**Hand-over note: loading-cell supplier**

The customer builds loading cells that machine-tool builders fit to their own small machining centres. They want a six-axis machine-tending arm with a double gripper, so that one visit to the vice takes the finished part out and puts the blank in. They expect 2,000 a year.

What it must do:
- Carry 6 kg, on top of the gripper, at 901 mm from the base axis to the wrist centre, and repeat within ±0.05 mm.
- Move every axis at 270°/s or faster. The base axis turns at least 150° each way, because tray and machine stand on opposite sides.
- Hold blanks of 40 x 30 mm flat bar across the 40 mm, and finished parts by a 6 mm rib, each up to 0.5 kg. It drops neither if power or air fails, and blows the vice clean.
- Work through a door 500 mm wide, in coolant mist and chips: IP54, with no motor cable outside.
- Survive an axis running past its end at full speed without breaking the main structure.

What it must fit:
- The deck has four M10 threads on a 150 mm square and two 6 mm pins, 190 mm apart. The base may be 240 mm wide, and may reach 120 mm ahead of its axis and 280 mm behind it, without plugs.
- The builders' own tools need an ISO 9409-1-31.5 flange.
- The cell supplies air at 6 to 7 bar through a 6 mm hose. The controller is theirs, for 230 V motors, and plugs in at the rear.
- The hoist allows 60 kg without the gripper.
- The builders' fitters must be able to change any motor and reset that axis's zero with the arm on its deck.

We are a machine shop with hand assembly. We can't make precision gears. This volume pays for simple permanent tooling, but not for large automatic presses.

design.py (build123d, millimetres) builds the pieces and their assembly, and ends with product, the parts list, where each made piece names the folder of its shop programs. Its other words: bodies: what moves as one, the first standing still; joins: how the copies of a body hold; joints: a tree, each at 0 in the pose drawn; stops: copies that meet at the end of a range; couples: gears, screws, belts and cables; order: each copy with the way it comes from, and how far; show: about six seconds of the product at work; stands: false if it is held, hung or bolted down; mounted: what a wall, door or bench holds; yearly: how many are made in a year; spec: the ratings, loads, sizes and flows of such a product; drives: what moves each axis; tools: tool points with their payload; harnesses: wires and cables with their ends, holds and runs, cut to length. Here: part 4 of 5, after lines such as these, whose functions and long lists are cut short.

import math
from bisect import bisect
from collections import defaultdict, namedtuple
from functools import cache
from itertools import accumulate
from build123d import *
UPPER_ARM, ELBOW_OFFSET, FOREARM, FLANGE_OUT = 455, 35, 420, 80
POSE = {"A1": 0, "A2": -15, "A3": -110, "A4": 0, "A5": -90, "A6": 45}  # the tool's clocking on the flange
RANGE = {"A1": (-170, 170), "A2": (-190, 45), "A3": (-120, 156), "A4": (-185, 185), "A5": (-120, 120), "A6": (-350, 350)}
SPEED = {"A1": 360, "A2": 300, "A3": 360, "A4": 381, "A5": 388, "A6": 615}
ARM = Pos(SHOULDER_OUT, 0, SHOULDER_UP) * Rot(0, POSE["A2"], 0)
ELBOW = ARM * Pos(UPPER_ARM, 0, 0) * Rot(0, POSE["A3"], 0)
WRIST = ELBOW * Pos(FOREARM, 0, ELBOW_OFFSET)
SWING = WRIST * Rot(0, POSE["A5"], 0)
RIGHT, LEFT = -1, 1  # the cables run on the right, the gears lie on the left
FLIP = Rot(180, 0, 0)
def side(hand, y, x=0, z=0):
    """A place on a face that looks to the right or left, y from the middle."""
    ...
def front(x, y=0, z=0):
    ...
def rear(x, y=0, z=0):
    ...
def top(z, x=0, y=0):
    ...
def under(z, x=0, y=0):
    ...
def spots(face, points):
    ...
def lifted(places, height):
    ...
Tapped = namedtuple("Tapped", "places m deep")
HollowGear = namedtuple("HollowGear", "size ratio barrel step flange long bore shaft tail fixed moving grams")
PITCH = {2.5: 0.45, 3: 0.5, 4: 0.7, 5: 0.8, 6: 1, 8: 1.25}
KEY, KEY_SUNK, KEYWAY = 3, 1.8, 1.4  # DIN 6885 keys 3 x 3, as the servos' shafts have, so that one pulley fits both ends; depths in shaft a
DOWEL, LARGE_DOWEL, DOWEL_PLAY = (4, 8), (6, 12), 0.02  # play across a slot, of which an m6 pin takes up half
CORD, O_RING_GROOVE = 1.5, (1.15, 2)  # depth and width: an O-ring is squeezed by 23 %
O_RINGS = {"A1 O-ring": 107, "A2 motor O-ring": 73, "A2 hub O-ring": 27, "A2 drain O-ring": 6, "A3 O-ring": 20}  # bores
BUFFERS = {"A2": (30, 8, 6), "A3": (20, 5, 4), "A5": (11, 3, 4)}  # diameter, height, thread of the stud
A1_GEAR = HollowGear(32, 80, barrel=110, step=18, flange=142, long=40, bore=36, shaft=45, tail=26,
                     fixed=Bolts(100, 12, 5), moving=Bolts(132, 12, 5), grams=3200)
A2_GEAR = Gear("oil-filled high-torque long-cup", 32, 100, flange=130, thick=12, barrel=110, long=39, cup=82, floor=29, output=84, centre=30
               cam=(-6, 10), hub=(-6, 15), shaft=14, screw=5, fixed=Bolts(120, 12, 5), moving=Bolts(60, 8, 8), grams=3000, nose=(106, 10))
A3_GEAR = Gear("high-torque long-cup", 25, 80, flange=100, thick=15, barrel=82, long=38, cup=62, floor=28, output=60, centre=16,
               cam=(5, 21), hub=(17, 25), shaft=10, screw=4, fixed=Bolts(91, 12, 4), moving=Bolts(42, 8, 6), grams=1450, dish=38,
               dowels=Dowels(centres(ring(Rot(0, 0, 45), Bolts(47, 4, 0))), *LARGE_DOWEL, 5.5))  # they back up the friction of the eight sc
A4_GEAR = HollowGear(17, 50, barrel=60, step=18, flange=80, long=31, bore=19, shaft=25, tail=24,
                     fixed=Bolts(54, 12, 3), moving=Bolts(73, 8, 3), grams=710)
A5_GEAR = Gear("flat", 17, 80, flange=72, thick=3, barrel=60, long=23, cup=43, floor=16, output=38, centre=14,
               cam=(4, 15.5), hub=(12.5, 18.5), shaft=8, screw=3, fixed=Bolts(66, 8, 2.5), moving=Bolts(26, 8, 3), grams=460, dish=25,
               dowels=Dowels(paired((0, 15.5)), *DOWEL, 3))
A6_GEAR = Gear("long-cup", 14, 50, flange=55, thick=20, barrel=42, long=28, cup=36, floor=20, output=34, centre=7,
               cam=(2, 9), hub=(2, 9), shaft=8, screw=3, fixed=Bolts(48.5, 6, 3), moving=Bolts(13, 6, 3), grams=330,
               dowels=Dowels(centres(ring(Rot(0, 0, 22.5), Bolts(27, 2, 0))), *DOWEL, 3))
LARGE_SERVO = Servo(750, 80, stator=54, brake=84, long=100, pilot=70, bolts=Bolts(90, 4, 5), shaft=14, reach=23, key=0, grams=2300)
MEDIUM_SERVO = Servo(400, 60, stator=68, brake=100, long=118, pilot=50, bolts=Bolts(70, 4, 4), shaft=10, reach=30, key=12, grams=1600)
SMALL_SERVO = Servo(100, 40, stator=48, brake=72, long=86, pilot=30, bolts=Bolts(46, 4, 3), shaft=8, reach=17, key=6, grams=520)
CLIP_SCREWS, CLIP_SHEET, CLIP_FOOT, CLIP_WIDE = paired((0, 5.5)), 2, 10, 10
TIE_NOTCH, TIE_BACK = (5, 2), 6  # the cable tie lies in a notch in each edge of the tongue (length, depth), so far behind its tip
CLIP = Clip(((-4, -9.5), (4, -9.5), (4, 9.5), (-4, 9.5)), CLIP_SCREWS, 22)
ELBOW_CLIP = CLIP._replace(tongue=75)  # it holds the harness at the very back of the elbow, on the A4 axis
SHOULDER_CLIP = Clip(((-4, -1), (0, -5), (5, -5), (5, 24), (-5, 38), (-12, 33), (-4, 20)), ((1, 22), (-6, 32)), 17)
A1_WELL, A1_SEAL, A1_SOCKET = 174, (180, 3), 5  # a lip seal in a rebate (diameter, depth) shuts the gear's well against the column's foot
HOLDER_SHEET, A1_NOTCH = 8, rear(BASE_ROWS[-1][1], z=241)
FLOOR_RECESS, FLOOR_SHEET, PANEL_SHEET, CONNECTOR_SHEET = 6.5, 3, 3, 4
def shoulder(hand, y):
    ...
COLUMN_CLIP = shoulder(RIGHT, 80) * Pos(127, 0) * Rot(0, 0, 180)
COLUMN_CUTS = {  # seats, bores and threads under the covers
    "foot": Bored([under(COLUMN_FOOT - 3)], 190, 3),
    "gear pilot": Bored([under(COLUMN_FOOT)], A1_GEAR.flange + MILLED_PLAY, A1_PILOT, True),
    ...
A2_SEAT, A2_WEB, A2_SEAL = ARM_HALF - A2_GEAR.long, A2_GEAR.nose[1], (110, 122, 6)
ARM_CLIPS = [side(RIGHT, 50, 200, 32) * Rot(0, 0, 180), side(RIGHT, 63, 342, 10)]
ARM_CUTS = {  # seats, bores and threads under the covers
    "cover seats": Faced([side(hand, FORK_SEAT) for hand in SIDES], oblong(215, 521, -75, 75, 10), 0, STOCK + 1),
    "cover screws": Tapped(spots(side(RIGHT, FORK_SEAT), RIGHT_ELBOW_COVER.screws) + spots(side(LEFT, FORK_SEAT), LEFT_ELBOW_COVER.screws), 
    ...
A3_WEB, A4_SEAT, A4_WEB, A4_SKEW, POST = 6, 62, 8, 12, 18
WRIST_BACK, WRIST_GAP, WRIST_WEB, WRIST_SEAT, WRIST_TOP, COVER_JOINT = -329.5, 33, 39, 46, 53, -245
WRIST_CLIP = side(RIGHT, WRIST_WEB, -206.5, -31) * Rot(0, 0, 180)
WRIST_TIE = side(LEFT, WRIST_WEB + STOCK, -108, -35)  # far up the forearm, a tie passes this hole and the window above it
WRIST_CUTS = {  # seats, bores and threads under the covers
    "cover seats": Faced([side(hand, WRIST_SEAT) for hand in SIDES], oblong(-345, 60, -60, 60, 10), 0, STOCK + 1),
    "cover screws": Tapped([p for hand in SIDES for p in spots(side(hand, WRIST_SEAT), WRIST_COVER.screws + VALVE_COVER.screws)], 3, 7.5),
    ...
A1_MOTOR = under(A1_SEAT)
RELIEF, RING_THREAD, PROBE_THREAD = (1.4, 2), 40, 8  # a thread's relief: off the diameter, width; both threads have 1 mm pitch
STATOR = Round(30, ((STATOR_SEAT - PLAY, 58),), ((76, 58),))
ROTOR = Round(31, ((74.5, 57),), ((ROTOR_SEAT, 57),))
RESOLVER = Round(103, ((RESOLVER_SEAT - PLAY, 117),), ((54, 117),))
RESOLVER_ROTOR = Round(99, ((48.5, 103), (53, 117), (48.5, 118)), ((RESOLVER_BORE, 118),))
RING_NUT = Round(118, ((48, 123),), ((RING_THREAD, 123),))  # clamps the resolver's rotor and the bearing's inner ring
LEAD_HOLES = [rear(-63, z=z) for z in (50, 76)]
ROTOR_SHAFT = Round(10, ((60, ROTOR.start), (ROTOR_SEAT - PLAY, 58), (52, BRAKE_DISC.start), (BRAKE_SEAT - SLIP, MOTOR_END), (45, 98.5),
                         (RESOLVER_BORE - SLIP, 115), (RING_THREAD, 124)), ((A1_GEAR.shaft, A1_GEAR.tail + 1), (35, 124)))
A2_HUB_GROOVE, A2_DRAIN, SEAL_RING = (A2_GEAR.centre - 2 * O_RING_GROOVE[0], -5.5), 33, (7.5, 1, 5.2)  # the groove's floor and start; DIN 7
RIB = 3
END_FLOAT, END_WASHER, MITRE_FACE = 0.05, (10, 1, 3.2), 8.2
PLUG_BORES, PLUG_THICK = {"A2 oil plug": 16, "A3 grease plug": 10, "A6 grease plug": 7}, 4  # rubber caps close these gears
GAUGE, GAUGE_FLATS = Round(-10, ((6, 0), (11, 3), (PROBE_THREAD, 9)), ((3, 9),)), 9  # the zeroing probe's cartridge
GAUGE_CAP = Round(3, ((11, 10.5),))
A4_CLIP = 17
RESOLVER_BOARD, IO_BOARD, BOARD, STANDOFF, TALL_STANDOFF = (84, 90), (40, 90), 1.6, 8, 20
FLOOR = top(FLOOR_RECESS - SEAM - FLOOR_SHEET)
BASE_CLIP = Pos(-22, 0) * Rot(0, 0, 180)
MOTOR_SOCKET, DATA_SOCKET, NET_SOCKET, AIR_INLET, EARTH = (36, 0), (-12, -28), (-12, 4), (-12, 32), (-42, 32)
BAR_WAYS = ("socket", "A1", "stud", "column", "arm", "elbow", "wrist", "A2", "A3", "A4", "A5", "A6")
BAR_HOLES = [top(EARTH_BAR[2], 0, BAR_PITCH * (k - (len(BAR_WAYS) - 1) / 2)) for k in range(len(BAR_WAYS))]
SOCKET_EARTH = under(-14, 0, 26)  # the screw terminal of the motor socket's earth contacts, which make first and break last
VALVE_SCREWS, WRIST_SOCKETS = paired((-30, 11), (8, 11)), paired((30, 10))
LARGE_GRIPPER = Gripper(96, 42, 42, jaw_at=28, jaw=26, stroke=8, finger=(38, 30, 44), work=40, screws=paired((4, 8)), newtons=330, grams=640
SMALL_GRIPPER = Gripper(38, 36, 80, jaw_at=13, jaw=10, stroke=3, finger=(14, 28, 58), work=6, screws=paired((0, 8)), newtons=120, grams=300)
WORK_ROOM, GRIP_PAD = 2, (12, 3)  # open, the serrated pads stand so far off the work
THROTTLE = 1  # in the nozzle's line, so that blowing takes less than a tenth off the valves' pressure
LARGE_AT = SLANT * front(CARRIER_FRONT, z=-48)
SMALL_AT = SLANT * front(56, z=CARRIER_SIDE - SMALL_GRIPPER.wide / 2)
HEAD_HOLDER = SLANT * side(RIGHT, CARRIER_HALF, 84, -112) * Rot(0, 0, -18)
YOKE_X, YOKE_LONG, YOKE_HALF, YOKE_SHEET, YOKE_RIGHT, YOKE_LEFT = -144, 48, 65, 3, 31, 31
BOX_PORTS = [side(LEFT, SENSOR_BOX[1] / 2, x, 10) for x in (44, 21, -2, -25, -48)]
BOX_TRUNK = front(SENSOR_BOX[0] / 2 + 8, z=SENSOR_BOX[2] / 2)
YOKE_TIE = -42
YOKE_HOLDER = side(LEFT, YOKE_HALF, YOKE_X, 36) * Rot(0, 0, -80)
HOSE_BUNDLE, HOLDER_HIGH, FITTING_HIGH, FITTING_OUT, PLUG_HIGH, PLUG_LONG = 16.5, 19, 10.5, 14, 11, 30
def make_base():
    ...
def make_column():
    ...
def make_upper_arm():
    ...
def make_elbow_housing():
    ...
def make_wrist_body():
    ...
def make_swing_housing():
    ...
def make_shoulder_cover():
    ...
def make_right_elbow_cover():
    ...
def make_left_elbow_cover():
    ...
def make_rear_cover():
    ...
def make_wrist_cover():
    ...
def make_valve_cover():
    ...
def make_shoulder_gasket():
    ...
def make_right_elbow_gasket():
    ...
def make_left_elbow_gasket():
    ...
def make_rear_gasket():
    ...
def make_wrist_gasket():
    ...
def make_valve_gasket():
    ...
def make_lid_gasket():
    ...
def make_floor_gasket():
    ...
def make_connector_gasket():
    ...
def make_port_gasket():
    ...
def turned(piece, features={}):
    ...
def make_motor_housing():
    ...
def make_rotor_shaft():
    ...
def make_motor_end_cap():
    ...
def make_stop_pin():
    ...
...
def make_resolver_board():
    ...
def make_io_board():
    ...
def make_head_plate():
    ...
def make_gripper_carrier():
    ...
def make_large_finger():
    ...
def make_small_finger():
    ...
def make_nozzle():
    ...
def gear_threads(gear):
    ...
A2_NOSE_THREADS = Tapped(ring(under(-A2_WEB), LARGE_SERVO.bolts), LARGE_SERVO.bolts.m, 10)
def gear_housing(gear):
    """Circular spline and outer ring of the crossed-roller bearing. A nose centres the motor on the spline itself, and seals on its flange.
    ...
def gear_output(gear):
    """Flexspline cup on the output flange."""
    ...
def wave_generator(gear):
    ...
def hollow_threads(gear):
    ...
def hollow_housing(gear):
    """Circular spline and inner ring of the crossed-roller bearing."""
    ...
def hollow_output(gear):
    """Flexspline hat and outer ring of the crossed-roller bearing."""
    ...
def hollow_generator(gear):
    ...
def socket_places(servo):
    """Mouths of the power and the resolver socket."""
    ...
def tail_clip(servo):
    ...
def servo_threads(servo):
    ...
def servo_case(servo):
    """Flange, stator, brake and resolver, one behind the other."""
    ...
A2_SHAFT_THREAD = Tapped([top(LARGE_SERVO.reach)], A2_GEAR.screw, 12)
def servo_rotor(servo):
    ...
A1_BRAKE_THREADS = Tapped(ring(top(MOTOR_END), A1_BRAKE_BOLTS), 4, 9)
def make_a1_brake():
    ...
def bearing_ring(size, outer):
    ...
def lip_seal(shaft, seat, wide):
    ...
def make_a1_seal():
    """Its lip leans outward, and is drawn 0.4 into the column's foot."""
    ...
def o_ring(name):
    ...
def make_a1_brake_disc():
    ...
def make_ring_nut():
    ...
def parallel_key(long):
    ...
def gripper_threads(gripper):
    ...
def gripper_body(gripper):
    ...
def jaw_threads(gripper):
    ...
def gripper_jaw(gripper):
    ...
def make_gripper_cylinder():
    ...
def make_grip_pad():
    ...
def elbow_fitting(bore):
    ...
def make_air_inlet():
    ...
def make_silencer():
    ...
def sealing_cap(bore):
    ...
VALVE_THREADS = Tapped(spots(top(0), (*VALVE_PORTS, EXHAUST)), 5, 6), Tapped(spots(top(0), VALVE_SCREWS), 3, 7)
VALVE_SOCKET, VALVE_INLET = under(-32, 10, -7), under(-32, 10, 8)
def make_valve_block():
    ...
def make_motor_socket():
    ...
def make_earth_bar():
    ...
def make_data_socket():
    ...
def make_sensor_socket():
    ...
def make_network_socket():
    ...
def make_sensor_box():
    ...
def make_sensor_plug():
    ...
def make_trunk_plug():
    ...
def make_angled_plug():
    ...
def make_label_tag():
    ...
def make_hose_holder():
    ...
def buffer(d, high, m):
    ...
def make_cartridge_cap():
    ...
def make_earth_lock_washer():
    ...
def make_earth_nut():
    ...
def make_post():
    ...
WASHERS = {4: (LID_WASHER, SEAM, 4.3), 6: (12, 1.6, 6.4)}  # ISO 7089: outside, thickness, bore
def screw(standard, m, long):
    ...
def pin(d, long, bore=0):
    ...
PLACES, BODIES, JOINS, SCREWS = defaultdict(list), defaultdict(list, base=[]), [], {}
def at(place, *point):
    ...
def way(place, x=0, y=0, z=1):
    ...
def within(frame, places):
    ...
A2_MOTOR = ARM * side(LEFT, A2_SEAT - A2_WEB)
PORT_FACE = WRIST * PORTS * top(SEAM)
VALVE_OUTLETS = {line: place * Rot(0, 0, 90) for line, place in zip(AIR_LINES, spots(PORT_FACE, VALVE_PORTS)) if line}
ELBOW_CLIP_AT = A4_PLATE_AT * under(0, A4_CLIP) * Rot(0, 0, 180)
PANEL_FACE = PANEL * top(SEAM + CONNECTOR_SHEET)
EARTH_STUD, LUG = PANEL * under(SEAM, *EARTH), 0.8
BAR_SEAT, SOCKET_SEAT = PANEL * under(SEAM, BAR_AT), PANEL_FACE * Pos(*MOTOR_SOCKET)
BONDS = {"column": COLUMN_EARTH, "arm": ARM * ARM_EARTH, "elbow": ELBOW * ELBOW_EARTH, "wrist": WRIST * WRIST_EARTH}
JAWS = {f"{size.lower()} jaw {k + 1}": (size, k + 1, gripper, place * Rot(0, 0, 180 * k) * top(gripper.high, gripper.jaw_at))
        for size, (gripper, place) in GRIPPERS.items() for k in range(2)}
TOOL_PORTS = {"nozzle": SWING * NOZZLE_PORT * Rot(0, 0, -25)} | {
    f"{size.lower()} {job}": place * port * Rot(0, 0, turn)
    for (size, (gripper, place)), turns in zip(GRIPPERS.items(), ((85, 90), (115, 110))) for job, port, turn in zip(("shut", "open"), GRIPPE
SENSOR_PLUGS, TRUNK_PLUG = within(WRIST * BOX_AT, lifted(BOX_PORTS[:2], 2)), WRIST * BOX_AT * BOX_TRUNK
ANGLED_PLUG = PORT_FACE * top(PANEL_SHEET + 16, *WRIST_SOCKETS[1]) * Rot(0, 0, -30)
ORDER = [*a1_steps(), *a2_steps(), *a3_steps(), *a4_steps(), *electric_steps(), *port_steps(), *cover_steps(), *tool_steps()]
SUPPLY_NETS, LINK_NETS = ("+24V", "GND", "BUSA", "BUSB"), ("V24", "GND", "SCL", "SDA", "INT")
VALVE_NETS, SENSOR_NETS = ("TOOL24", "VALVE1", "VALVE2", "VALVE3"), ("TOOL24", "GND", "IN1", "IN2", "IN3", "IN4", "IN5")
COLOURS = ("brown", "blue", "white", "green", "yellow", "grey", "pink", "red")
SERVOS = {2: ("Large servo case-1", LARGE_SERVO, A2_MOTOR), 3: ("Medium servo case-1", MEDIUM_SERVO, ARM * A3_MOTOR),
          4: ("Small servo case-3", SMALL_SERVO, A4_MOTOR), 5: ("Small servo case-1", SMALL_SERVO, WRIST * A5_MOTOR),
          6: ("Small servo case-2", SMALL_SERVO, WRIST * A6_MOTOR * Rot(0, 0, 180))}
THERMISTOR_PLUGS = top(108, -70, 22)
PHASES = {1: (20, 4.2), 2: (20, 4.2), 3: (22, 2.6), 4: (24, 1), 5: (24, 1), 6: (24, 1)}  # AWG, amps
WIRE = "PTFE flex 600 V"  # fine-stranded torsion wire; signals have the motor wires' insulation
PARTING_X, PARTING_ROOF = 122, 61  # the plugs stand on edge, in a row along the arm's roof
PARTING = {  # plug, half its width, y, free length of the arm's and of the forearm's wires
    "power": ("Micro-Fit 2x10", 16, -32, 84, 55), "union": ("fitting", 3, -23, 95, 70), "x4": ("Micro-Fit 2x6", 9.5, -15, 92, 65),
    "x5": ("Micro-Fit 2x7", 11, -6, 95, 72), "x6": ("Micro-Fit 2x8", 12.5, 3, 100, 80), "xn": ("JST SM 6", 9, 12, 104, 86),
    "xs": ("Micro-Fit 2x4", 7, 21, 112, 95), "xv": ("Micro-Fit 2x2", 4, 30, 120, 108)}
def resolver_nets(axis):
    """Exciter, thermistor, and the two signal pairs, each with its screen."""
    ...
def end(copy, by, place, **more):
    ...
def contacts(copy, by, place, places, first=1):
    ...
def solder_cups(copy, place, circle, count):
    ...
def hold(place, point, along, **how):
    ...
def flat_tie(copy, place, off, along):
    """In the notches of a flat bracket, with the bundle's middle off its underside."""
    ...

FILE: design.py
def bent_tie(copy, place, clip, off, along):
    return hold(place, (CLIP_FOOT + off, 0, CLIP_SHEET + TIE_BACK - clip.tongue), along, tie=copy)


def cores(nets, start, stop, gauge, amps, first=1):
    return [[net, f"{start}.{k}", f"{stop}.{k}", f"AWG{gauge} {colour} {WIRE}", amps] for k, (net, colour) in enumerate(zip(nets, COLOURS), first)]


def twisted_pair(nets, pins, start, stop):
    """A third pin takes its screen."""
    screened = len(pins) == 3
    return {"kind": f"2x0.08 {'screened ' * screened}twisted pair, robot cable 600 V", "d": 2 if screened else 1.6, "from": start, "to": stop,
            "cores": [[nets[k - 1], str(k), str(k), colour, 0.02] for k, colour in zip(pins, ("white", "brown", "grey"))]}


def resolver_pairs(axis, start, stop):
    return [twisted_pair(resolver_nets(axis), pins, start, stop) for pins in ((1, 2), (5, 6, 7), (8, 9, 10))]


def thermistor_wires(axis, start, stop):
    return cores(resolver_nets(axis)[2:4], start, stop, 26, 0.02, 3)


def network_pairs(start, stop):
    """On the M12 sockets, 5 and 6 are lugs of the shell."""
    return [twisted_pair(("TD+", "RD+", "TD-", "RD-", "SCREEN", "SCREEN"), pins, start, stop) for pins in ((1, 3, 5), (2, 4, 6))]


def earth_way(name):
    return f"bar.{BAR_WAYS.index(name) + 1}"


def motor_wires(axis, start, stop):
    leads = [(*lead, *PHASES[axis]) for lead in (("U", "red"), ("V", "white"), ("W", "black"))]
    leads += [("PE", "green-yellow", PHASES[axis][0], 0), ("BRAKE+", "orange", 26, 0.5), ("BRAKE-", "violet", 26, 0.5)]
    before = {"motors": 6 * (axis - 1), "power": 6 * (axis - 4)}
    contact = lambda plug, net, k: earth_way(f"A{axis}") if (plug, net) == ("motors", "PE") else f"{plug}.{before.get(plug, 0) + k}"
    return [["PE" if net == "PE" else f"A{axis}_{net}", contact(start, net, k), contact(stop, net, k), f"AWG{gauge} {colour} {WIRE}", amps]
            for k, (net, colour, gauge, amps) in enumerate(leads, 1)]


def bond(start, stop, gauge=20):
    return ["PE", start, stop, f"AWG{gauge} green-yellow {WIRE}"]


def lugs(*bodies):
    return {f"{body} lug": end(f"Screw M4x8-{k}", "ring M4", place, out=way(place, 1, 0, 0), row=way(place))
            for k, (body, place) in enumerate(BONDS.items(), 1) if body in bodies}


def servo_plugs(*axes):
    return {f"{name}{axis}": end(case, f"Micro-Fit {size}", mouth, keyed="numbered sleeve", fitted_in_place=axis == 4)
            for axis, (case, servo, place) in SERVOS.items() if axis in axes for name, size, mouth in zip("mr", ("2x3", "2x5"), within(place, socket_places(servo)))}


def parting_plugs(face, other):
    return {name: end("Upper arm-1", by, ARM * face(PARTING_X, y, PARTING_ROOF - half), row=way(ARM), mates=f"{other}.{name}",
                      fitted_in_place=True) for name, (by, half, y, *_) in PARTING.items()}


def hose(start, stop, d):
    return {"kind": f"black PU hose {d}", "d": d, "from": start, "to": stop}


def motor_contacts(first, last):
    """Crimp contacts in the motor socket: a row for each axis, in which an empty way parts the phases from the brake."""
    places = spots(SOCKET_SEAT * under(-14), [(4 * k - 10, 7 * row - 21) for row in range(6) for k in range(6)])
    return contacts("Motor socket-1", "ferrule", places[(first + last) // 2 - 1], places[first - 1:last], first)


def bar_contacts(first, last):
    places = within(BAR_SEAT, BAR_HOLES)
    return contacts("Earth bar-1", "ferrule", places[(first + last) // 2 - 1], places[first - 1:last], first)


def earth_lead():
    return {"name": "Earth", "after": "Earth nut-1", "ends": {"socket": end("Motor socket-1", "ferrule", SOCKET_SEAT * SOCKET_EARTH), "bar": bar_contacts(1, 1)},
            "runs": [["socket", 55, "bar"]], "wires": [bond("socket.1", earth_way("socket"), 14)]}


def a1_motor_leads():
    ends = {"motors": motor_contacts(1, 3), "bar": bar_contacts(2, 2), "m1": end("A1 stator-1", "lead", A1_MOTOR * LEAD_HOLES[0] * top(-7))}
    return {"name": "A1 motor", "after": "@floor", "ends": ends, "holds": {"fork": hold(top(0), (-162, 24, 112), (1, 0, 0.3))},
            "runs": [["motors", 46, "fork"], ["bar", 50, "fork"], {"via": ["fork", 148, "m1"], "cover": "sleeve"}], "wires": motor_wires(1, "motors", "m1")[:4]}


def a1_brake_leads():
    ends = {"motors": motor_contacts(5, 6), "m1": end("A1 brake-1", "lead", A1_MOTOR * LEAD_HOLES[1] * top(-13))}
    return {"name": "A1 brake", "after": "@floor", "ends": ends, "runs": [{"via": ["motors", 205, "m1"], "cover": "sleeve"}], "wires": motor_wires(1, "motors", "m1")[4:]}


def arm_harness():
    """From the base to the A2 and A3 motors and the plugs under the arm's lid. Its wires lie loose where they twist, and in a braid where they sweep a cover."""
    ends = {
        "motors": motor_contacts(7, 36), "bar": bar_contacts(3, len(BAR_WAYS)),
        "earth": end("Screw M4x12-1", "ring M4", EARTH_STUD, out=[0, -0.6, 0.8], row=way(EARTH_STUD)),
        "net": solder_cups("Network socket-1", PANEL_FACE * under(-9, *NET_SOCKET), 7, 6),
        "air": end("Air inlet-1", "fitting", PANEL_FACE * under(-14, *AIR_INLET)),
        "outputs": {"board": "IO board-1", "ref": "J2"}, "inputs": {"board": "IO board-1", "ref": "J3"},
        **{f"b{axis}": {"board": "Resolver board-1", "ref": f"J{axis}", "keyed": "numbered sleeve"} for axis in PHASES},
        "r1": end("A1 resolver-1", "lead", A1_MOTOR * top(117, -32) * Rot(0, 0, 90)),
        "t1": end("Motor housing-1", "JST SM 2", THERMISTOR_PLUGS * FLIP, mates="A1 thermistor.plug"),
        **lugs("column", "arm"), **servo_plugs(2, 3), **parting_plugs(rear, "Forearm")}
    holds = {
        "panel": hold(top(0), (-158, 0, 88), (1, 0, -0.6)), "boards": hold(top(0), (-84, 0, 42), (1, 0, -0.3)),
        "floor": flat_tie("Cable bracket-4", FLOOR * BASE_CLIP * top(TALL_STANDOFF), 9.5, (-1, 0, 0)),
        "column": bent_tie("Angled cable bracket-1", COLUMN_CLIP, CLIP, 7.3, (0, 0, 1)),
        "shoulder": bent_tie("Shoulder cable bracket-1", A2_MOTOR * tail_clip(LARGE_SERVO), SHOULDER_CLIP, 7.3, (0, -0.12, -1)),
        "A2": hold(ARM, (53, -40, 1), (1, 1, 0.15)), "A3": hold(ARM, (185, 25, 13), (1, 0.3, 0))}
    runs = [
        ["motors", 75, "panel"], ["bar", 68, "panel"], ["earth", 95, "panel"], ["net", 70, "panel"], ["air", 72, "panel"],
        {"via": ["panel", 95, "boards"], "cover": "ties"}, *([f"b{axis}", 52 + 5 * abs(axis - 3.5), "boards"] for axis in PHASES),
        ["outputs", 45, "boards"], ["inputs", 40, "boards"], ["boards", 75, "r1"], ["boards", 62, "t1"], ["boards", 40, "floor"],
        ["floor", 338, [0, 0, 70], [0, 0, 160], [0, 0, 250], "column"], ["column", 62, "column lug"],
        {"via": ["column", 190, at(shoulder(RIGHT, 99), 80, 0), at(shoulder(RIGHT, 99), 25, 10), "shoulder"], "cover": "braid"},
        ["shoulder", 27, "A2"], ["A2", 50, "m2"], ["A2", 72, at(ARM, 76, -28, -12), "r2"], ["A2", 145, at(ARM, 122, -49, 10), "arm lug"],
        {"via": ["A2", 152, "A3"], "cover": "sleeve"}, ["A3", 62, "m3"], ["A3", 62, "r3"],
        *(["A2", long, name] for name, (*_, long, _) in PARTING.items())]
    links = {"column": "column lug.1", "arm": "arm lug.1", "elbow": "power.19", "wrist": "power.20"}
    wires = [bond(earth_way("stud"), "earth.1", 14), *(bond(earth_way(link), to) for link, to in links.items()),
             *cores(VALVE_NETS, "outputs", "xv", 26, 0.15), *cores(SENSOR_NETS, "inputs", "xs", 26, 0.1),
             *([net, start, f"t1.{k}", *rest] for k, (net, start, _, *rest) in enumerate(thermistor_wires(1, "b1", "t1"), 1))]
    cables = [hose("air", "union", 4), *network_pairs("net", "xn"), *resolver_pairs(1, "b1", "r1")]
    for axis in SERVOS:
        power, signal = (f"m{axis}", f"r{axis}") if axis < 4 else ("power", f"x{axis}")
        wires += motor_wires(axis, "motors", power) + thermistor_wires(axis, f"b{axis}", signal)
        cables += resolver_pairs(axis, f"b{axis}", signal)
    return {"name": "Arm", "after": "@floor", "ends": ends, "holds": holds, "runs": runs, "wires": wires, "cables": cables}


def forearm_harness():
    """Threaded from the wrist with its contacts crimped on; the housings behind A4 are snapped on last."""
    line, sensors = (PORT_FACE * under(PANEL_SHEET - 9, *p) for p in WRIST_SOCKETS)
    ends = {
        **parting_plugs(front, "Arm"), **servo_plugs(4, 5, 6), **lugs("elbow", "wrist"),
        "valves": end("Valve block-1", "Micro-Fit 2x2", PORT_FACE * VALVE_SOCKET), "supply": end("Valve block-1", "fitting", PORT_FACE * VALVE_INLET),
        "sensors": solder_cups("Sensor socket-1", sensors, 6, 7), "line": solder_cups("Network socket-2", line, 7, 6)}
    holds = {
        "lid": flat_tie("Cable bracket-1", ARM * ARM_CLIPS[0], -7.5, (-1, 0, -0.35)),
        "cheek": flat_tie("Cable bracket-2", ARM * ARM_CLIPS[1], 8.2, (1, 0, 0)),
        "elbow": bent_tie("Elbow cable bracket-1", ELBOW_CLIP_AT * under(CLIP_SHEET), ELBOW_CLIP, A4_CLIP - CLIP_FOOT, (0, 0, 1)),
        "web": hold(WRIST * WRIST_TIE, (0, -7, -13.5), (1, 0, 0), tie="Wrist body-1"),
        "hand": hold(WRIST, (-112, -16, -31), (-1, 0, 0)),
        "wrist": flat_tie("Cable bracket-3", WRIST * WRIST_CLIP, -4.5, (1, 0, 0))}
    runs = [
        *([name, long, "lid"] for name, (*_, long) in PARTING.items()),
        {"via": ["lid", 214, at(ARM, 215, -32, 32), at(ARM, 258, -48, 36), at(ARM, 300, -70, 26), "cheek"], "cover": "ties"},
        # A3 and A4 each twist a free length that keeps the wires under 500 degrees a metre
        {"via": ["cheek", 296, at(ARM, 425, -78, 4), at(ELBOW, -2, -45, 0), at(ELBOW, -28, -22, 4), at(ELBOW, -58, -8, 18), "elbow"], "cover": "braid"},
        ["elbow", 80, at(ELBOW, 5, 12, 30), "m4"], ["elbow", 80, at(ELBOW, 0, -18, 30), "r4"], ["elbow", 75, at(ELBOW, -18, 16, 36), "elbow lug"],
        # The air hose passes beside the elbow's tie, so A4 twists it over both lengths; it is drawn within the bundle
        ["elbow", 380, at(ELBOW, 45, 0, ELBOW_OFFSET), at(WRIST, -312, 0, 0), at(WRIST, -262, 24, 0), at(WRIST, -185, 12, -32), "web"],
        ["web", 78, at(WRIST, -86, 6, -29), "hand"], ["hand", 85, "wrist lug"],
        *(["hand", long, f"{name}{axis}"] for axis, long in ((5, 66), (6, 88)) for name in "mr"),
        ["hand", 124, "wrist"], *(["wrist", long, at(WRIST, -252, -24, -18), name] for name, long in (("valves", 95), ("supply", 102))),
        *(["wrist", long, at(WRIST, -252, -28, -14), at(WRIST, -212, -22, 6), name] for name, long in (("sensors", 145), ("line", 150)))]
    wires = [bond("power.19", "elbow lug.1"), bond("power.20", "wrist lug.1"),
             *cores(VALVE_NETS, "xv", "valves", 26, 0.15), *cores(SENSOR_NETS, "xs", "sensors", 26, 0.1)]
    cables = [hose("union", "supply", 4), *network_pairs("xn", "line")]
    for axis in (4, 5, 6):
        wires += motor_wires(axis, "power", f"m{axis}") + thermistor_wires(axis, f"x{axis}", f"r{axis}")
        cables += resolver_pairs(axis, f"x{axis}", f"r{axis}")
    return {"name": "Forearm", "after": "@floor", "ends": ends, "holds": holds, "runs": runs, "wires": wires, "cables": cables}


def thermistor_leads():
    ends = {"winding": end("A1 stator-1", "lead", A1_MOTOR * LEAD_HOLES[0] * top(-7, 4.5)), "plug": end("Motor housing-1", "JST SM 2", THERMISTOR_PLUGS, mates="Arm.t1")}
    return {"name": "A1 thermistor", "after": "@floor", "ends": ends, "runs": [{"via": ["winding", 75, "plug"], "cover": "twisted"}],
            "wires": cores(("TEMP1", "GND"), "winding", "plug", 26, 0.02)}


def board_harness(name, start, ref, long, nets):
    return {"name": name, "after": "@floor", "ends": {"far": start, "board": {"board": "Resolver board-1", "ref": ref}},
            "runs": [{"via": ["far", long, "board"], "cover": "twisted"}], "wires": cores(nets, "far", "board", 24, 0.7)}


def moulded_plug(copy, socket, by, place):
    return end(socket, by, place * top(PLUG_LONG), drawn=copy)


def tool_harness():
    """Five hoses and the two jaw switches' leads, whose spare length hangs in a tied loop."""
    fittings = ["Throttle elbow-1", *(f"Elbow fitting-{k + 1}" for k in range(len(PLACES["Elbow fitting"])))]
    ports = {f"{line} {where}": place for where, places in (("valve", VALVE_OUTLETS), ("port", TOOL_PORTS)) for line, place in places.items()}
    ends = {name: end(copy, "fitting", place * front(FITTING_OUT, z=FITTING_HIGH)) for copy, (name, place) in zip(fittings, ports.items())}
    ends |= {f"p{k}": moulded_plug(f"Sensor plug-{k}", "Sensor box-1", "M8 4", place) for k, place in enumerate(SENSOR_PLUGS, 1)}
    ends |= {"s1": end("Large gripper-1", "lead", SWING * LARGE_AT * side(RIGHT, LARGE_GRIPPER.thick / 2, 30, 5)),
             "s2": end("Small gripper-1", "lead", SWING * SMALL_AT * side(RIGHT, SMALL_GRIPPER.thick / 2, -4, 30))}
    holds = {"forearm": hold(WRIST * YOKE_HOLDER, (0, 0, HOLDER_HIGH), (1, 0, 0), by="Hose holder-2"),
             "head": hold(SWING * HEAD_HOLDER, (0, 0, HOLDER_HIGH), (1, 0, 0), by="Hose holder-1"),
             "pair": hold(WRIST, (-180, -75, 98), (-1, 0, 0.7))}
    coil = [at(WRIST, *point) for point in (
        (-196, -75, 110), (-212, -75, 128), (-215, -75, 152), (-202, -74, 178), (-184, -72, 191), (-172, -70, 180), (-174, -68, 156), (-184, -66, 134),
        (-200, -63, 112), (-197, -56, 88), (-186, -35, 68), (-184, 10, 63), (-188, 50, 62), (-192, 72, 44), (-186, 80, 16), (-168, 84, 2), (-147, 84, 10))]
    bow = [at(WRIST, *point) for point in ((-110, 150, 100), (5, 260, 95), (90, 270, 80), (125, 195, 50), (125, 95, 40), (95, -5, 60))]
    runs = [*([f"{line} valve", 268 - 11 * k, at(WRIST, 10 * k - 265, 76, 35), at(WRIST, -175, 84, -8), "forearm"] for k, line in enumerate(VALVE_OUTLETS, 1)),
            *(["head", long, f"{line} port"] for line, long in zip(TOOL_PORTS, (126, 135, 145, 160, 160))),
            {"via": ["head", 60, "s1"], "cover": "sleeve"}, {"via": ["head", 47, "s2"], "cover": "sleeve"},
            {"via": ["p1", 42, "pair"], "cover": "yellow sleeve"}, {"via": ["p2", 21, "pair"], "cover": "yellow sleeve"},
            {"via": ["pair", 478, *coil, "forearm"], "cover": "yellow sleeve", "dressed": True},
            # The loop belongs to the cell's tooling: with it fitted, the controller keeps A5 and A6 within their TOOL_LIMITS
            {"via": ["forearm", 740, *bow, "head"], "cover": "ties"}]
    cables = [hose(f"{line} valve", f"{line} port", 6) for line in VALVE_OUTLETS]
    wires = [[net, f"p{k}.{pin}", f"s{k}.{pin}", f"AWG24 {colour} PTFE", 0.02]
             for k in (1, 2) for net, pin, colour in (("TOOL24", 1, "brown"), ("GND", 3, "blue"), (f"IN{k}", 4, "black"))]
    return {"name": "Tool", "ends": ends, "holds": holds, "runs": runs, "wires": wires, "cables": cables}


def trunk_harness():
    ends = {"box": moulded_plug("Trunk plug-1", "Sensor box-1", "M12 8", TRUNK_PLUG),
            "arm": moulded_plug("Angled plug-1", "Sensor socket-1", "M12 8", ANGLED_PLUG * front(0, z=PLUG_HIGH))}
    holds = {"yoke": hold(WRIST, (YOKE_X, YOKE_TIE, WRIST_TOP + YOKE_SHEET + 3), (1, 0, 0), tie="Yoke-1")}
    return {"name": "Sensor trunk", "ends": ends, "holds": holds, "runs": [["box", 138, at(WRIST, -50, -58, 62), "yoke", 60, "arm"]],
            "cables": [{"kind": "8x0.14 black cable", "d": 5.5, "from": "box", "to": "arm", "amps": 0.1}]}


HARNESSES = [
    arm_harness(), forearm_harness(), earth_lead(), a1_motor_leads(), a1_brake_leads(), thermistor_leads(),
    board_harness("Data", solder_cups("Data socket-1", PANEL_FACE * under(-9, *DATA_SOCKET), 12, 4), "J7", 95, SUPPLY_NETS),
    board_harness("Board link", {"board": "IO board-1", "ref": "J1"}, "J8", 120, LINK_NETS), tool_harness(), trunk_harness()]


def copies(name, piece):
    return [place * piece for place in PLACES[name]]


if __name__ == "__main__":
    assembly = Compound(children=[
        *copies("Column", make_column()),  # Column
        *copies("A2 buffer", buffer(*BUFFERS["A2"])),  # A2 buffer
        *copies("Zeroing cartridge", make_zeroing_cartridge()),  # Zeroing cartridge
        *copies("Cartridge cap", make_cartridge_cap()),  # Cartridge cap
        *copies("Blanking washer", pin(*WASHERS[6])),  # Blanking washer
        *copies("Blanking screw", screw("ISO7380", 6, 8)),  # Blanking screw
        *copies("Angled cable bracket", make_angled_cable_bracket()),  # Angled cable bracket
        *copies("Shoulder cable bracket", make_shoulder_cable_bracket()),  # Shoulder cable bracket
        *copies("Elbow cable bracket", make_elbow_cable_bracket()),  # Elbow cable bracket
        *copies("Stop pin", make_stop_pin()),  # Stop pin
        *copies("Stop block", make_stop_block()),  # Stop block
        *copies("A1 sleeve", make_a1_sleeve()),  # A1 sleeve
        *copies("A1 gear housing", hollow_housing(A1_GEAR)),  # A1 gear housing
        *copies("A1 gear output", hollow_output(A1_GEAR)),  # A1 gear output
        *copies("A1 wave generator", hollow_generator(A1_GEAR)),  # A1 wave generator
        *copies("A1 O-ring", o_ring("A1 O-ring")),  # A1 O-ring
        *copies("A2 motor O-ring", o_ring("A2 motor O-ring")),  # A2 motor O-ring
        *copies("A2 hub O-ring", o_ring("A2 hub O-ring")),  # A2 hub O-ring
        *copies("A2 drain O-ring", o_ring("A2 drain O-ring")),  # A2 drain O-ring
        *copies("A3 O-ring", o_ring("A3 O-ring")),  # A3 O-ring
        *copies("Sealing ring", pin(*SEAL_RING)),  # Sealing ring
        *copies("Base", make_base()),  # Base
        *copies("A1 seal", make_a1_seal()),  # A1 seal
        *copies("Rotor shaft", make_rotor_shaft()),  # Rotor shaft
        *copies("A1 rotor", turned(ROTOR)),  # A1 rotor
        *copies("Key 3x3x12", parallel_key(12)),  # Key 3x3x12
        *copies("Motor housing", make_motor_housing()),  # Motor housing
        *copies("A1 stator", turned(STATOR)),  # A1 stator
        *copies("A1 brake", make_a1_brake()),  # A1 brake
        *copies("A1 brake disc", make_a1_brake_disc()),  # A1 brake disc
        *copies("A1 resolver", turned(RESOLVER)),  # A1 resolver
        *copies("A1 resolver rotor", turned(RESOLVER_ROTOR)),  # A1 resolver rotor
        *copies("Bearing 6809 outer ring", bearing_ring("6809", outer=True)),  # Bearing 6809 outer ring
        *copies("Bearing 6809 inner ring", bearing_ring("6809", outer=False)),  # Bearing 6809 inner ring
        *copies("Motor end cap", make_motor_end_cap()),  # Motor end cap
        *copies("Ring nut", make_ring_nut()),  # Ring nut
        *copies("Cartridge holder", make_cartridge_holder()),  # Cartridge holder
        *copies("Upper arm", make_upper_arm()),  # Upper arm
        *copies("A3 buffer", buffer(*BUFFERS["A3"])),  # A3 buffer
        *copies("A3 stop pin", make_a3_stop_pin()),  # A3 stop pin
        *copies("Cable bracket", make_cable_bracket()),  # Cable bracket
        *copies("A2 gear housing", gear_housing(A2_GEAR)),  # A2 gear housing
        *copies("A2 gear output", gear_output(A2_GEAR)),  # A2 gear output
        *copies("A2 wave generator", wave_generator(A2_GEAR)),  # A2 wave generator
        *copies("A2 seal", lip_seal(*A2_SEAL)),  # A2 seal

        *copies("Large servo case", servo_case(LARGE_SERVO)),  # Large servo case
        *copies("Large servo rotor", servo_rotor(LARGE_SERVO)),  # Large servo rotor
        *copies("A2 hub", make_a2_hub()),  # A2 hub
        *copies("A2 oil plug", sealing_cap(PLUG_BORES["A2 oil plug"])),  # A2 oil plug
        *copies("A2 collar", make_a2_collar()),  # A2 collar
        *copies("Elbow housing", make_elbow_housing()),  # Elbow housing
        *copies("A3 gear housing", gear_housing(A3_GEAR)),  # A3 gear housing
        *copies("A3 gear output", gear_output(A3_GEAR)),  # A3 gear output
        *copies("A3 wave generator", wave_generator(A3_GEAR)),  # A3 wave generator
        *copies("A3 bearing cap", make_a3_bearing_cap()),  # A3 bearing cap
        *copies("Bearing 6200 outer ring", bearing_ring("6200", outer=True)),  # Bearing 6200 outer ring
        *copies("Bearing 6200 inner ring", bearing_ring("6200", outer=False)),  # Bearing 6200 inner ring
        *copies("A3 input shaft", make_a3_input_shaft()),  # A3 input shaft
        *copies("A3 spacer ring", pin(14, RIB, bore=10.1)),  # A3 spacer ring
        *copies("A3 grease plug", sealing_cap(PLUG_BORES["A3 grease plug"])),  # A3 grease plug
        *copies("A3 trunnion", make_a3_trunnion()),  # A3 trunnion
        *copies("A3 collar", make_a3_collar()),  # A3 collar
        *copies("A3 motor plate", make_a3_motor_plate()),  # A3 motor plate
        *copies("Medium servo case", servo_case(MEDIUM_SERVO)),  # Medium servo case
        *copies("Medium servo rotor", servo_rotor(MEDIUM_SERVO)),  # Medium servo rotor
        *copies("Elbow pulley", make_elbow_pulley()),  # Elbow pulley
        *copies("A3 belt", make_a3_belt()),  # A3 belt
        *copies("Bearing cartridge", make_bearing_cartridge()),  # Bearing cartridge
        *copies("Bearing 688 outer ring", bearing_ring("688", outer=True)),  # Bearing 688 outer ring
        *copies("Bearing 688 inner ring", bearing_ring("688", outer=False)),  # Bearing 688 inner ring
        *copies("Short bearing spacer", make_short_bearing_spacer()),  # Short bearing spacer
        *copies("A6 input shaft", make_a6_input_shaft()),  # A6 input shaft
        *copies("Mitre gear", make_mitre_gear()),  # Mitre gear
        *copies("End washer", pin(*END_WASHER)),  # End washer
        *copies("A6 gear housing", gear_housing(A6_GEAR)),  # A6 gear housing
        *copies("A6 gear output", gear_output(A6_GEAR)),  # A6 gear output
        *copies("A6 wave generator", wave_generator(A6_GEAR)),  # A6 wave generator
        *copies("Dowel", pin(*DOWEL)),  # Dowel
        *copies("Large dowel", pin(*LARGE_DOWEL)),  # Large dowel
        *copies("A3 clamp ring", make_a3_clamp_ring()),  # A3 clamp ring
        *copies("Tool flange", make_tool_flange()),  # Tool flange
        *copies("A6 grease plug", sealing_cap(PLUG_BORES["A6 grease plug"])),  # A6 grease plug
        *copies("Trunnion", make_trunnion()),  # Trunnion
        *copies("Bearing spacer", make_bearing_spacer()),  # Bearing spacer
        *copies("Cross shaft", make_cross_shaft()),  # Cross shaft
        *copies("Key 3x3x6", parallel_key(6)),  # Key 3x3x6
        *copies("Wrist body", make_wrist_body()),  # Wrist body
        *copies("A5 buffer", buffer(*BUFFERS["A5"])),  # A5 buffer
        *copies("Swing housing", make_swing_housing()),  # Swing housing
        *copies("A5 gear housing", gear_housing(A5_GEAR)),  # A5 gear housing
        *copies("A5 gear output", gear_output(A5_GEAR)),  # A5 gear output
        *copies("A5 wave generator", wave_generator(A5_GEAR)),  # A5 wave generator
        *copies("A5 bearing cap", make_a5_bearing_cap()),  # A5 bearing cap
        *copies("Bearing 698 outer ring", bearing_ring("698", outer=True)),  # Bearing 698 outer ring
        *copies("Bearing 698 inner ring", bearing_ring("698", outer=False)),  # Bearing 698 inner ring
        *copies("A5 input shaft", make_a5_input_shaft()),  # A5 input shaft
        *copies("A5 spacer ring", pin(11, RIB, bore=8.1)),  # A5 spacer ring
        *copies("Bearing 6805 outer ring", bearing_ring("6805", outer=True)),  # Bearing 6805 outer ring
        *copies("Bearing 6805 inner ring", bearing_ring("6805", outer=False)),  # Bearing 6805 inner ring
        *copies("Trunnion cap", make_trunnion_cap()),  # Trunnion cap
        *copies("Wrist motor plate", make_wrist_motor_plate()),  # Wrist motor plate
        *copies("Small servo case", servo_case(SMALL_SERVO)),  # Small servo case
        *copies("Small servo rotor", servo_rotor(SMALL_SERVO)),  # Small servo rotor
        *copies("Wrist pulley", make_wrist_pulley()),  # Wrist pulley
        *copies("A5 belt", make_a5_belt()),  # A5 belt
        *copies("A6 belt", make_a6_belt()),  # A6 belt
        *copies("A4 sleeve", make_a4_sleeve()),  # A4 sleeve
        *copies("A4 gear housing", hollow_housing(A4_GEAR)),  # A4 gear housing
        *copies("A4 gear output", hollow_output(A4_GEAR)),  # A4 gear output
        *copies("A4 wave generator", hollow_generator(A4_GEAR)),  # A4 wave generator
        *copies("Hollow pulley", make_hollow_pulley()),  # Hollow pulley
        *copies("A4 motor plate", make_a4_motor_plate()),  # A4 motor plate
        *copies("Post", make_post()),  # Post
        *copies("A4 belt", make_a4_belt()),  # A4 belt
        *copies("Floor plate", make_floor_plate()),  # Floor plate
        *copies("Standoff", pin(4.2, STANDOFF, bore=3)),  # Standoff
        *copies("Tall standoff", pin(4.2, TALL_STANDOFF, bore=3)),  # Tall standoff
        *copies("Resolver board", make_resolver_board()),  # Resolver board
        *copies("IO board", make_io_board()),  # IO board
        *copies("Connector plate", make_connector_plate()),  # Connector plate
        *copies("Motor socket", make_motor_socket()),  # Motor socket
        *copies("Data socket", make_data_socket()),  # Data socket
        *copies("Network socket", make_network_socket()),  # Network socket
        *copies("Air inlet", make_air_inlet()),  # Air inlet
        *copies("Earth lock washer", make_earth_lock_washer()),  # Earth lock washer
        *copies("Earth nut", make_earth_nut()),  # Earth nut
        *copies("Earth bar", make_earth_bar()),  # Earth bar
        *copies("Floor gasket", make_floor_gasket()),  # Floor gasket
        *copies("Connector gasket", make_connector_gasket()),  # Connector gasket
        *copies("Port plate", make_port_plate()),  # Port plate
        *copies("Valve block", make_valve_block()),  # Valve block
        *copies("Throttle elbow", elbow_fitting(THROTTLE)),  # Throttle elbow
        *copies("Elbow fitting", elbow_fitting(2.5)),  # Elbow fitting
        *copies("Silencer", make_silencer()),  # Silencer
        *copies("Sensor socket", make_sensor_socket()),  # Sensor socket
        *copies("Port gasket", make_port_gasket()),  # Port gasket
        *copies("Rear gasket", make_rear_gasket()),  # Rear gasket
        *copies("Rear cover", make_rear_cover()),  # Rear cover
        *copies("Lid washer", pin(*WASHERS[4])),  # Lid washer
        *copies("Lid gasket", make_lid_gasket()),  # Lid gasket
        *copies("Arm lid", make_arm_lid()),  # Arm lid
        *copies("Right elbow gasket", make_right_elbow_gasket()),  # Right elbow gasket
        *copies("Right elbow cover", make_right_elbow_cover()),  # Right elbow cover
        *copies("Left elbow gasket", make_left_elbow_gasket()),  # Left elbow gasket
        *copies("Left elbow cover", make_left_elbow_cover()),  # Left elbow cover
        *copies("Shoulder gasket", make_shoulder_gasket()),  # Shoulder gasket
        *copies("Shoulder cover", make_shoulder_cover()),  # Shoulder cover
        *copies("Wrist gasket", make_wrist_gasket()),  # Wrist gasket
        *copies("Wrist cover", make_wrist_cover()),  # Wrist cover
        *copies("Valve gasket", make_valve_gasket()),  # Valve gasket
        *copies("Valve cover", make_valve_cover()),  # Valve cover
        *copies("Gripper carrier", make_gripper_carrier()),  # Gripper carrier
        *copies("Tool pin", pin(5, 28)),  # Tool pin
        *copies("Head plate", make_head_plate()),  # Head plate
        *copies("Nozzle", make_nozzle()),  # Nozzle
        *copies("Large gripper", gripper_body(LARGE_GRIPPER)),  # Large gripper
        *copies("Large jaw", gripper_jaw(LARGE_GRIPPER)),  # Large jaw
        *copies("Large finger", make_large_finger()),  # Large finger
        *copies("Grip pad", make_grip_pad()),  # Grip pad
        *copies("Small gripper", gripper_body(SMALL_GRIPPER)),  # Small gripper
        *copies("Small jaw", gripper_jaw(SMALL_GRIPPER)),  # Small jaw
        *copies("Gripper cylinder", make_gripper_cylinder()),  # Gripper cylinder
        *copies("Small finger", make_small_finger()),  # Small finger
        *copies("Hose holder", make_hose_holder()),  # Hose holder
        *copies("Tool adapter", make_tool_adapter()),  # Tool adapter
        *copies("Yoke", make_yoke()),  # Yoke
        *copies("Sensor box", make_sensor_box()),  # Sensor box
        *copies("Label tag", make_label_tag()),  # Label tag
        *copies("Sensor plug", make_sensor_plug()),  # Sensor plug
        *copies("Trunk plug", make_trunk_plug()),  # Trunk plug
        *copies("Angled plug", make_angled_plug()),  # Angled plug
        *copies("Button screw M2.5x6", screw("ISO7380", 2.5, 6)),  # Button screw M2.5x6
        *copies("Button screw M3x10", screw("ISO7380", 3, 10)),  # Button screw M3x10
        *copies("Button screw M3x16", screw("ISO7380", 3, 16)),  # Button screw M3x16
        *copies("Button screw M3x6", screw("ISO7380", 3, 6)),  # Button screw M3x6
        *copies("Button screw M3x8", screw("ISO7380", 3, 8)),  # Button screw M3x8
        *copies("Button screw M4x10", screw("ISO7380", 4, 10)),  # Button screw M4x10
        *copies("Button screw M4x12", screw("ISO7380", 4, 12)),  # Button screw M4x12
        *copies("Button screw M4x20", screw("ISO7380", 4, 20)),  # Button screw M4x20
        *copies("Button screw M4x8", screw("ISO7380", 4, 8)),  # Button screw M4x8
        *copies("Button screw M6x16", screw("ISO7380", 6, 16)),  # Button screw M6x16
        *copies("Screw M2.5x10", screw("ISO4762", 2.5, 10)),  # Screw M2.5x10
        *copies("Screw M2.5x8", screw("ISO4762", 2.5, 8)),  # Screw M2.5x8
        *copies("Screw M3x10", screw("ISO4762", 3, 10)),  # Screw M3x10
        *copies("Screw M3x16", screw("ISO4762", 3, 16)),  # Screw M3x16
        *copies("Screw M3x20", screw("ISO4762", 3, 20)),  # Screw M3x20
        *copies("Screw M3x25", screw("ISO4762", 3, 25)),  # Screw M3x25
        *copies("Screw M3x8", screw("ISO4762", 3, 8)),  # Screw M3x8
        *copies("Screw M4x10", screw("ISO4762", 4, 10)),  # Screw M4x10
        *copies("Screw M4x12", screw("ISO4762", 4, 12)),  # Screw M4x12
        *copies("Screw M4x16", screw("ISO4762", 4, 16)),  # Screw M4x16
        *copies("Screw M4x20", screw("ISO4762", 4, 20)),  # Screw M4x20
        *copies("Screw M4x25", screw("ISO4762", 4, 25)),  # Screw M4x25
        *copies("Screw M4x35", screw("ISO4762", 4, 35)),  # Screw M4x35
        *copies("Screw M4x8", screw("ISO4762", 4, 8)),  # Screw M4x8
        *copies("Screw M5x8", screw("ISO4762", 5, 8)),  # Screw M5x8
        *copies("Screw M5x12", screw("ISO4762", 5, 12)),  # Screw M5x12
        *copies("Screw M5x16", screw("ISO4762", 5, 16)),  # Screw M5x16
        *copies("Screw M5x20", screw("ISO4762", 5, 20)),  # Screw M5x20
        *copies("Screw M5x30", screw("ISO4762", 5, 30)),  # Screw M5x30
        *copies("Screw M6x20", screw("ISO4762", 6, 20)),  # Screw M6x20
        *copies("Screw M8x20", screw("ISO4762", 8, 20)),  # Screw M8x20
        *copies("Set screw M3x4", screw("ISO4026", 3, 4)),  # Set screw M3x4
        *copies("Set screw M4x12", screw("ISO4026", 4, 12)),  # Set screw M4x12
        *copies("Set screw M5x5", screw("ISO4026", 5, 5)),  # Set screw M5x5
    ])

# ---------------------------------------------------------------- product
WHITE, BLACK, GREY, DARK, YELLOW = "#e9e7e0", "#1b1c1f", "#77777c", "#45443f", "#d8c433"


def made(material, finish, *names):
    return {name: {"folder": name.lower().replace(" ", "_"), "material": material, "finish": finish} for name in names}


def threads(*features):
    return [{"male": False, "d": f.m, "pitch": PITCH[f.m], "from": at(place), "to": at(place, 0, 0, -f.deep)} for f in features for place in f.places]


def stud(m, long, start=0):
    return [{"male": True, "d": m, "pitch": PITCH[m], "from": [0, 0, -start], "to": [0, 0, -long]}]


def coupling(d, male, *places):
    """The M8 x 1 or M12 x 1 thread of a round connector, below each place."""
    return [{"male": male, "d": d, "pitch": 1, "from": at(place), "to": at(place, 0, 0, -6 if male and d == 8 else -7)} for place in places]


def fine_thread(d, male, start, stop):
    return [{"male": male, "d": d, "pitch": 1, "from": [0, 0, start], "to": [0, 0, stop]}]


def end_thread(piece):
    """On the last step of a turned piece, beyond its relief."""
    (_, shoulder), (d, tip) = piece.outside[-2:]
    return fine_thread(d, True, shoulder + RELIEF[1], tip)


def bought(what, finish, grams, material="steel", threads=None):
    return {"bought": what, "finish": finish, "material": material, "grams": round(grams, 1)} | ({"threads": threads} if threads else {})


def gear_pieces(axis, gear):
    hollow = isinstance(gear, HollowGear)
    what = f"{'hollow' if hollow else gear.kind} strain wave reducer size {gear.size}, {gear.ratio}:1, with crossed-roller bearing and lip seal"
    what += f", stock component set in a {gear.flange} mm housing built to drawing" if gear in (A2_GEAR, A3_GEAR, A6_GEAR) else ""
    tapped = threads(hollow_threads(gear)) if hollow else gear.nose and threads(A2_NOSE_THREADS)
    return {f"{axis} gear housing": bought(what, "blackened steel", (0.44 if hollow else 0.6) * gear.grams, threads=tapped),
            f"{axis} gear output": bought(what, "steel", (0.36 if hollow else 0.2) * gear.grams, threads=not hollow and threads(gear_threads(gear))),
            f"{axis} wave generator": bought(what, "steel", 0.2 * gear.grams)}


def servo_pieces(size, servo):
    what = f"AC servo motor 230 V {servo.watts} W, frame {servo.frame}, 3000 rpm rated, 6000 at most, with shaft seal, brake, resolver and thermistor"
    return {f"{size} servo case": bought(what, "black paint", 0.85 * servo.grams, threads=threads(servo_threads(servo))),
            f"{size} servo rotor": bought(what, "steel", 0.15 * servo.grams, threads=servo is LARGE_SERVO and threads(A2_SHAFT_THREAD))}


def gripper_pieces(size, gripper, colour):
    what = f"pneumatic gripper cylinder, a piston for each parallel jaw, {gripper.stroke} mm a jaw, {gripper.newtons} N, with jaw switch; sprung shut without air"
    return {f"{size} gripper": bought(what, f"{colour} paint", 0.8 * gripper.grams, "aluminium", threads(gripper_threads(gripper))),
            f"{size} jaw": bought(what, "steel", 0.1 * gripper.grams, threads=threads(jaw_threads(gripper)))}


PIECES = {
    **made("aluminium A356", f"{BLACK} paint", "Base", "Swing housing"),
    **made("aluminium A356", f"{WHITE} paint", "Column", "Upper arm", "Elbow housing", "Wrist body"),
    **made("PC-ABS", f"{WHITE} plastic", "Shoulder cover", "Right elbow cover", "Left elbow cover", "Rear cover", "Wrist cover", "Valve cover"),
    **made("aluminium 5052-H32", f"{WHITE} paint", "Arm lid"),
    **made("aluminium 5052-H32", "aluminium", "A4 motor plate"),
    **made("foam", f"{GREY} rubber", "Shoulder gasket", "Right elbow gasket", "Left elbow gasket", "Rear gasket", "Wrist gasket", "Valve gasket", "Lid gasket"),
    **made("rubber NBR", "black rubber", "Floor gasket", "Connector gasket", "Port gasket"),
    **made("aluminium 6061-T6", "aluminium", "Motor housing", "Motor end cap", "A3 bearing cap", "A5 bearing cap", "Bearing cartridge",
           "Trunnion cap", "Head plate"),
    **made("aluminium 6061-T6", f"{GREY} anodised", "Elbow pulley", "Wrist pulley", "Hollow pulley"),
    **made("aluminium 6061-T6", f"{BLACK} anodised", "Tool adapter", "Gripper carrier"),
    **made("aluminium 7075-T6", f"{GREY} anodised", "Large finger", "Small finger"),
    **made("alloy steel 42CrMo4", "blackened steel", "Rotor shaft", "A2 hub", "A3 input shaft", "A5 input shaft", "A6 input shaft", "Cross shaft", "Trunnion",
           "A3 trunnion", "Tool flange", "A3 stop pin", "Bearing spacer", "Short bearing spacer"),
    **made("structural steel S355", "blackened steel", "Stop pin", "Stop block"),
    **made("steel C45", "blackened steel", "A3 clamp ring"),
    **made("stainless steel 303", "stainless steel", "Zeroing cartridge"),
    **made("acetal (POM)", "white plastic", "A1 sleeve", "A4 sleeve", "A2 collar", "A3 collar"),
    **made("steel DC01", "zinc steel", "A3 motor plate", "Wrist motor plate", "Floor plate", "Connector plate", "Port plate"),
    **made("mild steel S235", "zinc steel", "Cable bracket", "Angled cable bracket", "Shoulder cable bracket", "Elbow cable bracket", "Cartridge holder"),
    **made("mild steel S235", f"{BLACK} paint", "Yoke", "Nozzle"),
    **made("FR4", "green", "Resolver board", "IO board"),
    **gear_pieces("A1", A1_GEAR), **gear_pieces("A2", A2_GEAR), **gear_pieces("A3", A3_GEAR),
    **gear_pieces("A4", A4_GEAR), **gear_pieces("A5", A5_GEAR), **gear_pieces("A6", A6_GEAR),
    **servo_pieces("Large", LARGE_SERVO), **servo_pieces("Medium", MEDIUM_SERVO), **servo_pieces("Small", SMALL_SERVO),
    **gripper_pieces("Large", LARGE_GRIPPER, DARK), **gripper_pieces("Small", SMALL_GRIPPER, BLACK),
    "Earth lock washer": bought("serrated lock washer DIN 6798 A 4.3", "zinc steel", 0.1),
    "A1 stator": bought("frameless servo motor 112 x 28, 230 V 750 W, with thermistor as thermal protector", "copper", 1050),
    "A1 rotor": bought("frameless servo motor 112 x 28, 230 V 750 W, with thermistor as thermal protector", "steel", 400),
    "A1 brake": bought("spring-applied brake 24 V, 5 Nm", "blackened steel", 850, threads=threads(A1_BRAKE_THREADS)),
    "A1 brake disc": bought("spring-applied brake 24 V, 5 Nm", "steel", 150),
    "A1 resolver": bought("frameless resolver 72 x 42", "steel", 170),
    "A1 resolver rotor": bought("frameless resolver 72 x 42", "copper", 75),
    "Ring nut": bought("slotted ring nut M40 x 1, 48 x 5", "blackened steel", 20, threads=fine_thread(RING_THREAD, False, RING_NUT.start, RING_NUT.outside[0][1])),
    "A1 seal": bought(f"axial lip seal {A1_WELL} x {A1_SEAL[0]} x 5.4", "black rubber", 9, "rubber NBR"),
    **{name: {"bought": f"ORING {bore}x{CORD}", "material": "rubber NBR"} for name, bore in O_RINGS.items()},
    "Sealing ring": bought("copper sealing washer DIN 7603 A 5 x 7.5", "copper", 0.2, "copper"),
    "A2 seal": bought("radial lip seal 110 x 122 x 6", "black rubber", 18, "rubber NBR"),
    **{name: bought(f"rubber sealing cap {d} x {PLUG_THICK}", "black rubber", d * d / 250, "rubber NBR") for name, d in PLUG_BORES.items()},
    "A3 belt": bought("toothed belt HTD 495-5M-12", "black rubber", 22, "rubber"),
    "A4 belt": bought("toothed belt HTD 228-3M-6", "black rubber", 4, "rubber"),
    "A5 belt": bought("toothed belt HTD 432-3M-6", "black rubber", 7, "rubber"),
    "A6 belt": bought("toothed belt HTD 252-3M-6", "black rubber", 4, "rubber"),
    "Mitre gear": bought("hardened mitre gear module 1, 20 teeth, bore 8", "steel", 18, threads=threads(MITRE_SCREW)),
    # The small bearings have contact seals too (2RS), which their standard names leave out
    **{f"Bearing {size} {name} ring": {"bought": f"BEARING {size}"} for size in ("698", "6200", "6805") for name in ("outer", "inner")},
    **{f"Bearing 688 {name} ring": bought("sealed deep groove ball bearing 688-2RS C3, 8 x 16 x 5", "steel", grams) for name, grams in (("outer", 2.6), ("inner", 1.2))},
    "End washer": bought("plain washer 3.2 x 10 x 1", "steel", 0.6),
    "Bearing 6809 outer ring": bought("sealed deep groove ball bearing 61809-2RS, 45 x 58 x 7", "steel", 25),
    "Bearing 6809 inner ring": bought("sealed deep groove ball bearing 61809-2RS, 45 x 58 x 7", "steel", 15),
    "A3 spacer ring": bought(f"ground spacer ring 10 x 14 x {RIB}", "steel", 1.7),
    "A5 spacer ring": bought(f"ground spacer ring 8 x 11 x {RIB}", "steel", 1),
    **{f"Key {KEY}x{KEY}x{long}": bought(f"parallel key DIN 6885 A {KEY} x {KEY} x {long}", "steel", long / 15) for long in (6, 12)},
    **{f"{axis} buffer": bought(f"polyurethane buffer {d} x {high}, 90 Shore A, on an M{m} stud", "#b9ad94 rubber", d * d / 60, "rubber", stud(m, 1.5 * m))
       for axis, (d, high, m) in BUFFERS.items()},
    "Dowel": {"bought": "ISO2338 {}x{}".format(*DOWEL)},
    "Large dowel": {"bought": "ISO2338 {}x{}".format(*LARGE_DOWEL)},
    "Cartridge cap": bought("screw cap M8 x 1", "black plastic", 0.5, "PA6", fine_thread(PROBE_THREAD, False, GAUGE_CAP.start, GAUGE_CAP.start + 6.5)),
    "Grip pad": bought("hardened serrated gripper pad {} x {} on an M4 stud".format(*GRIP_PAD), "blackened steel", 3, threads=stud(4, 6)),
    "Blanking screw": {"bought": "ISO7380 M6x8", "finish": "zinc steel"},
    "Blanking washer": {"bought": "ISO7089 M6", "finish": "zinc steel"},
    "Lid washer": {"bought": "ISO7089 M4"},
    "Earth nut": {"bought": "ISO4032 M4"},
    "Tool pin": {"bought": "ISO2338 5x28"},
    "Standoff": {"bought": f"STANDOFF M3x{STANDOFF}"},
    "Tall standoff": {"bought": f"STANDOFF M3x{TALL_STANDOFF}"},
    "Post": bought("aluminium hexagon spacer M5 x 18, male and female", "aluminium", 2.6, "aluminium", stud(5, 8) + threads(Tapped([top(POST)], 5, 10))),
    "Valve block": bought("valve island, three 5/2 solenoid valves 24 V 1 W, 7 bar, each fed through a non-return valve, common vent port, face gasket",
                          "aluminium", 160, "aluminium", threads(*VALVE_THREADS)),
    "Elbow fitting": bought("push-in banjo elbow M5 for 6 mm hose, hexagon socket", "nickel", 7, "brass", stud(5, 4)),
    "Throttle elbow": bought(f"push-in banjo elbow M5 for 6 mm hose, with a fixed throttle of {THROTTLE} mm", "nickel", 7, "brass", stud(5, 4)),
    "Silencer": bought("sintered air vent silencer M5", "brass", 2, "brass", stud(5, 4)),
    "Air inlet": bought("push-in bulkhead union M8, 6 to 4 mm hose", "nickel", 14, "brass", stud(8, 5)),
    "Motor socket": bought("heavy-duty bulkhead connector size 10 B, 42 crimp contacts 10 A and a leading PE contact", "grey paint", 190, "aluminium"),
    "Earth bar": bought(f"brass earth terminal bar, {len(BAR_WAYS)} screw ways to 4 mm2", "brass", 65, "brass"),
    "Data socket": bought("M23 flange socket, 12 contacts", "nickel", 45, "brass"),
    "Network socket": bought("M12 flange socket, 4 contacts, D-coded", "nickel", 14, "brass"),
    "Sensor socket": bought("M12 flange socket, 8 contacts, A-coded", "nickel", 14, "brass", coupling(12, True, top(16))),
    "Sensor plug": bought("moulded M8 plug", f"{YELLOW} plastic", 4, "PA6", coupling(8, True, top(0))),
    "Trunk plug": bought("moulded M12 plug", f"{YELLOW} plastic", 8, "PA6", coupling(12, False, top(0))),
    "Angled plug": bought("moulded M12 plug, angled", "black plastic", 9, "PA6", coupling(12, False, top(0))),
    "Sensor box": bought("sensor distribution box, five M8 ports, 24 V", "black plastic", 105, "PA6",
                         coupling(8, False, *lifted(BOX_PORTS, 2)) + coupling(12, True, BOX_TRUNK)),
    "Label tag": bought("sensor distribution box, five M8 ports, 24 V", "white plastic", 0.2, "PA6"),
    "Hose holder": bought("clamp for a hose bundle of 16.5 mm", "black plastic", 9, "PA6"),
    **{name: {"bought": size, "finish": "blackened steel"} for name, size in SCREWS.items()},
}
PIECES["Gripper cylinder"] = bought(PIECES["Small gripper"]["bought"], f"{GREY} paint", 130, "aluminium")
PIECES["Zeroing cartridge"]["threads"] = stud(6, -GAUGE.start, RELIEF[1]) + end_thread(GAUGE)
PIECES["Rotor shaft"]["threads"] = end_thread(ROTOR_SHAFT)
for piece, *features in (("Column", COLUMN_CUTS["gauge"]), ("Upper arm", ARM_CUTS["gauge"]), ("Wrist body", WRIST_CUTS["A4 gauge"], WRIST_CUTS["A5 gauge"]),
                         ("Cartridge holder", Tapped([top(HOLDER_SHEET)], 6, HOLDER_SHEET)),
                         ("Connector plate", Tapped([top(CONNECTOR_SHEET, *AIR_INLET)], 8, CONNECTOR_SHEET))):
    PIECES[piece]["threads"] = threads(*features)

def hinge(name, on, moves, place):
    limits = {"range": [end - POSE[name] for end in RANGE[name]]} if name in RANGE else {}
    return {"name": name, "type": "hinge", "on": on, "moves": moves, "at": at(place), "axis": way(place)} | limits


def rotor(name, on, place):
    return hinge(name, on, name, place)


def geared(axis, ratio):
    return {"follows": f"{axis} input", "drive": axis, "ratio": ratio, "between": [f"{axis} wave generator-1", f"{axis} gear {'housing' if axis == 'A2' else 'output'}-1"], "unit": True}


def belted(axis, driven, *pulleys):
    return {"follows": f"{axis} motor", "drive": driven, "between": pulleys, "belt": f"{axis} belt-1"}


def drive(axis, by, rated, peak):
    return {"joint": axis, "by": by, "rated": rated, "peak": peak, "speed": SPEED[axis], "brake": True}


def pose(seconds, **angles):
    return {"move": {axis: angle - POSE[axis] for axis, angle in angles.items()}, "seconds": seconds}


def grip(size, shut):
    return {"move": {body: -gripper.stroke * shut for body, (of, _, gripper, _) in JAWS.items() if of == size}, "seconds": 0.3}


product = {
    "name": "Six-axis machine-tending arm, 6 kg, 901 mm",
    "yearly": 2000,
    "pieces": PIECES,
    "bodies": BODIES,
    "joins": JOINS,
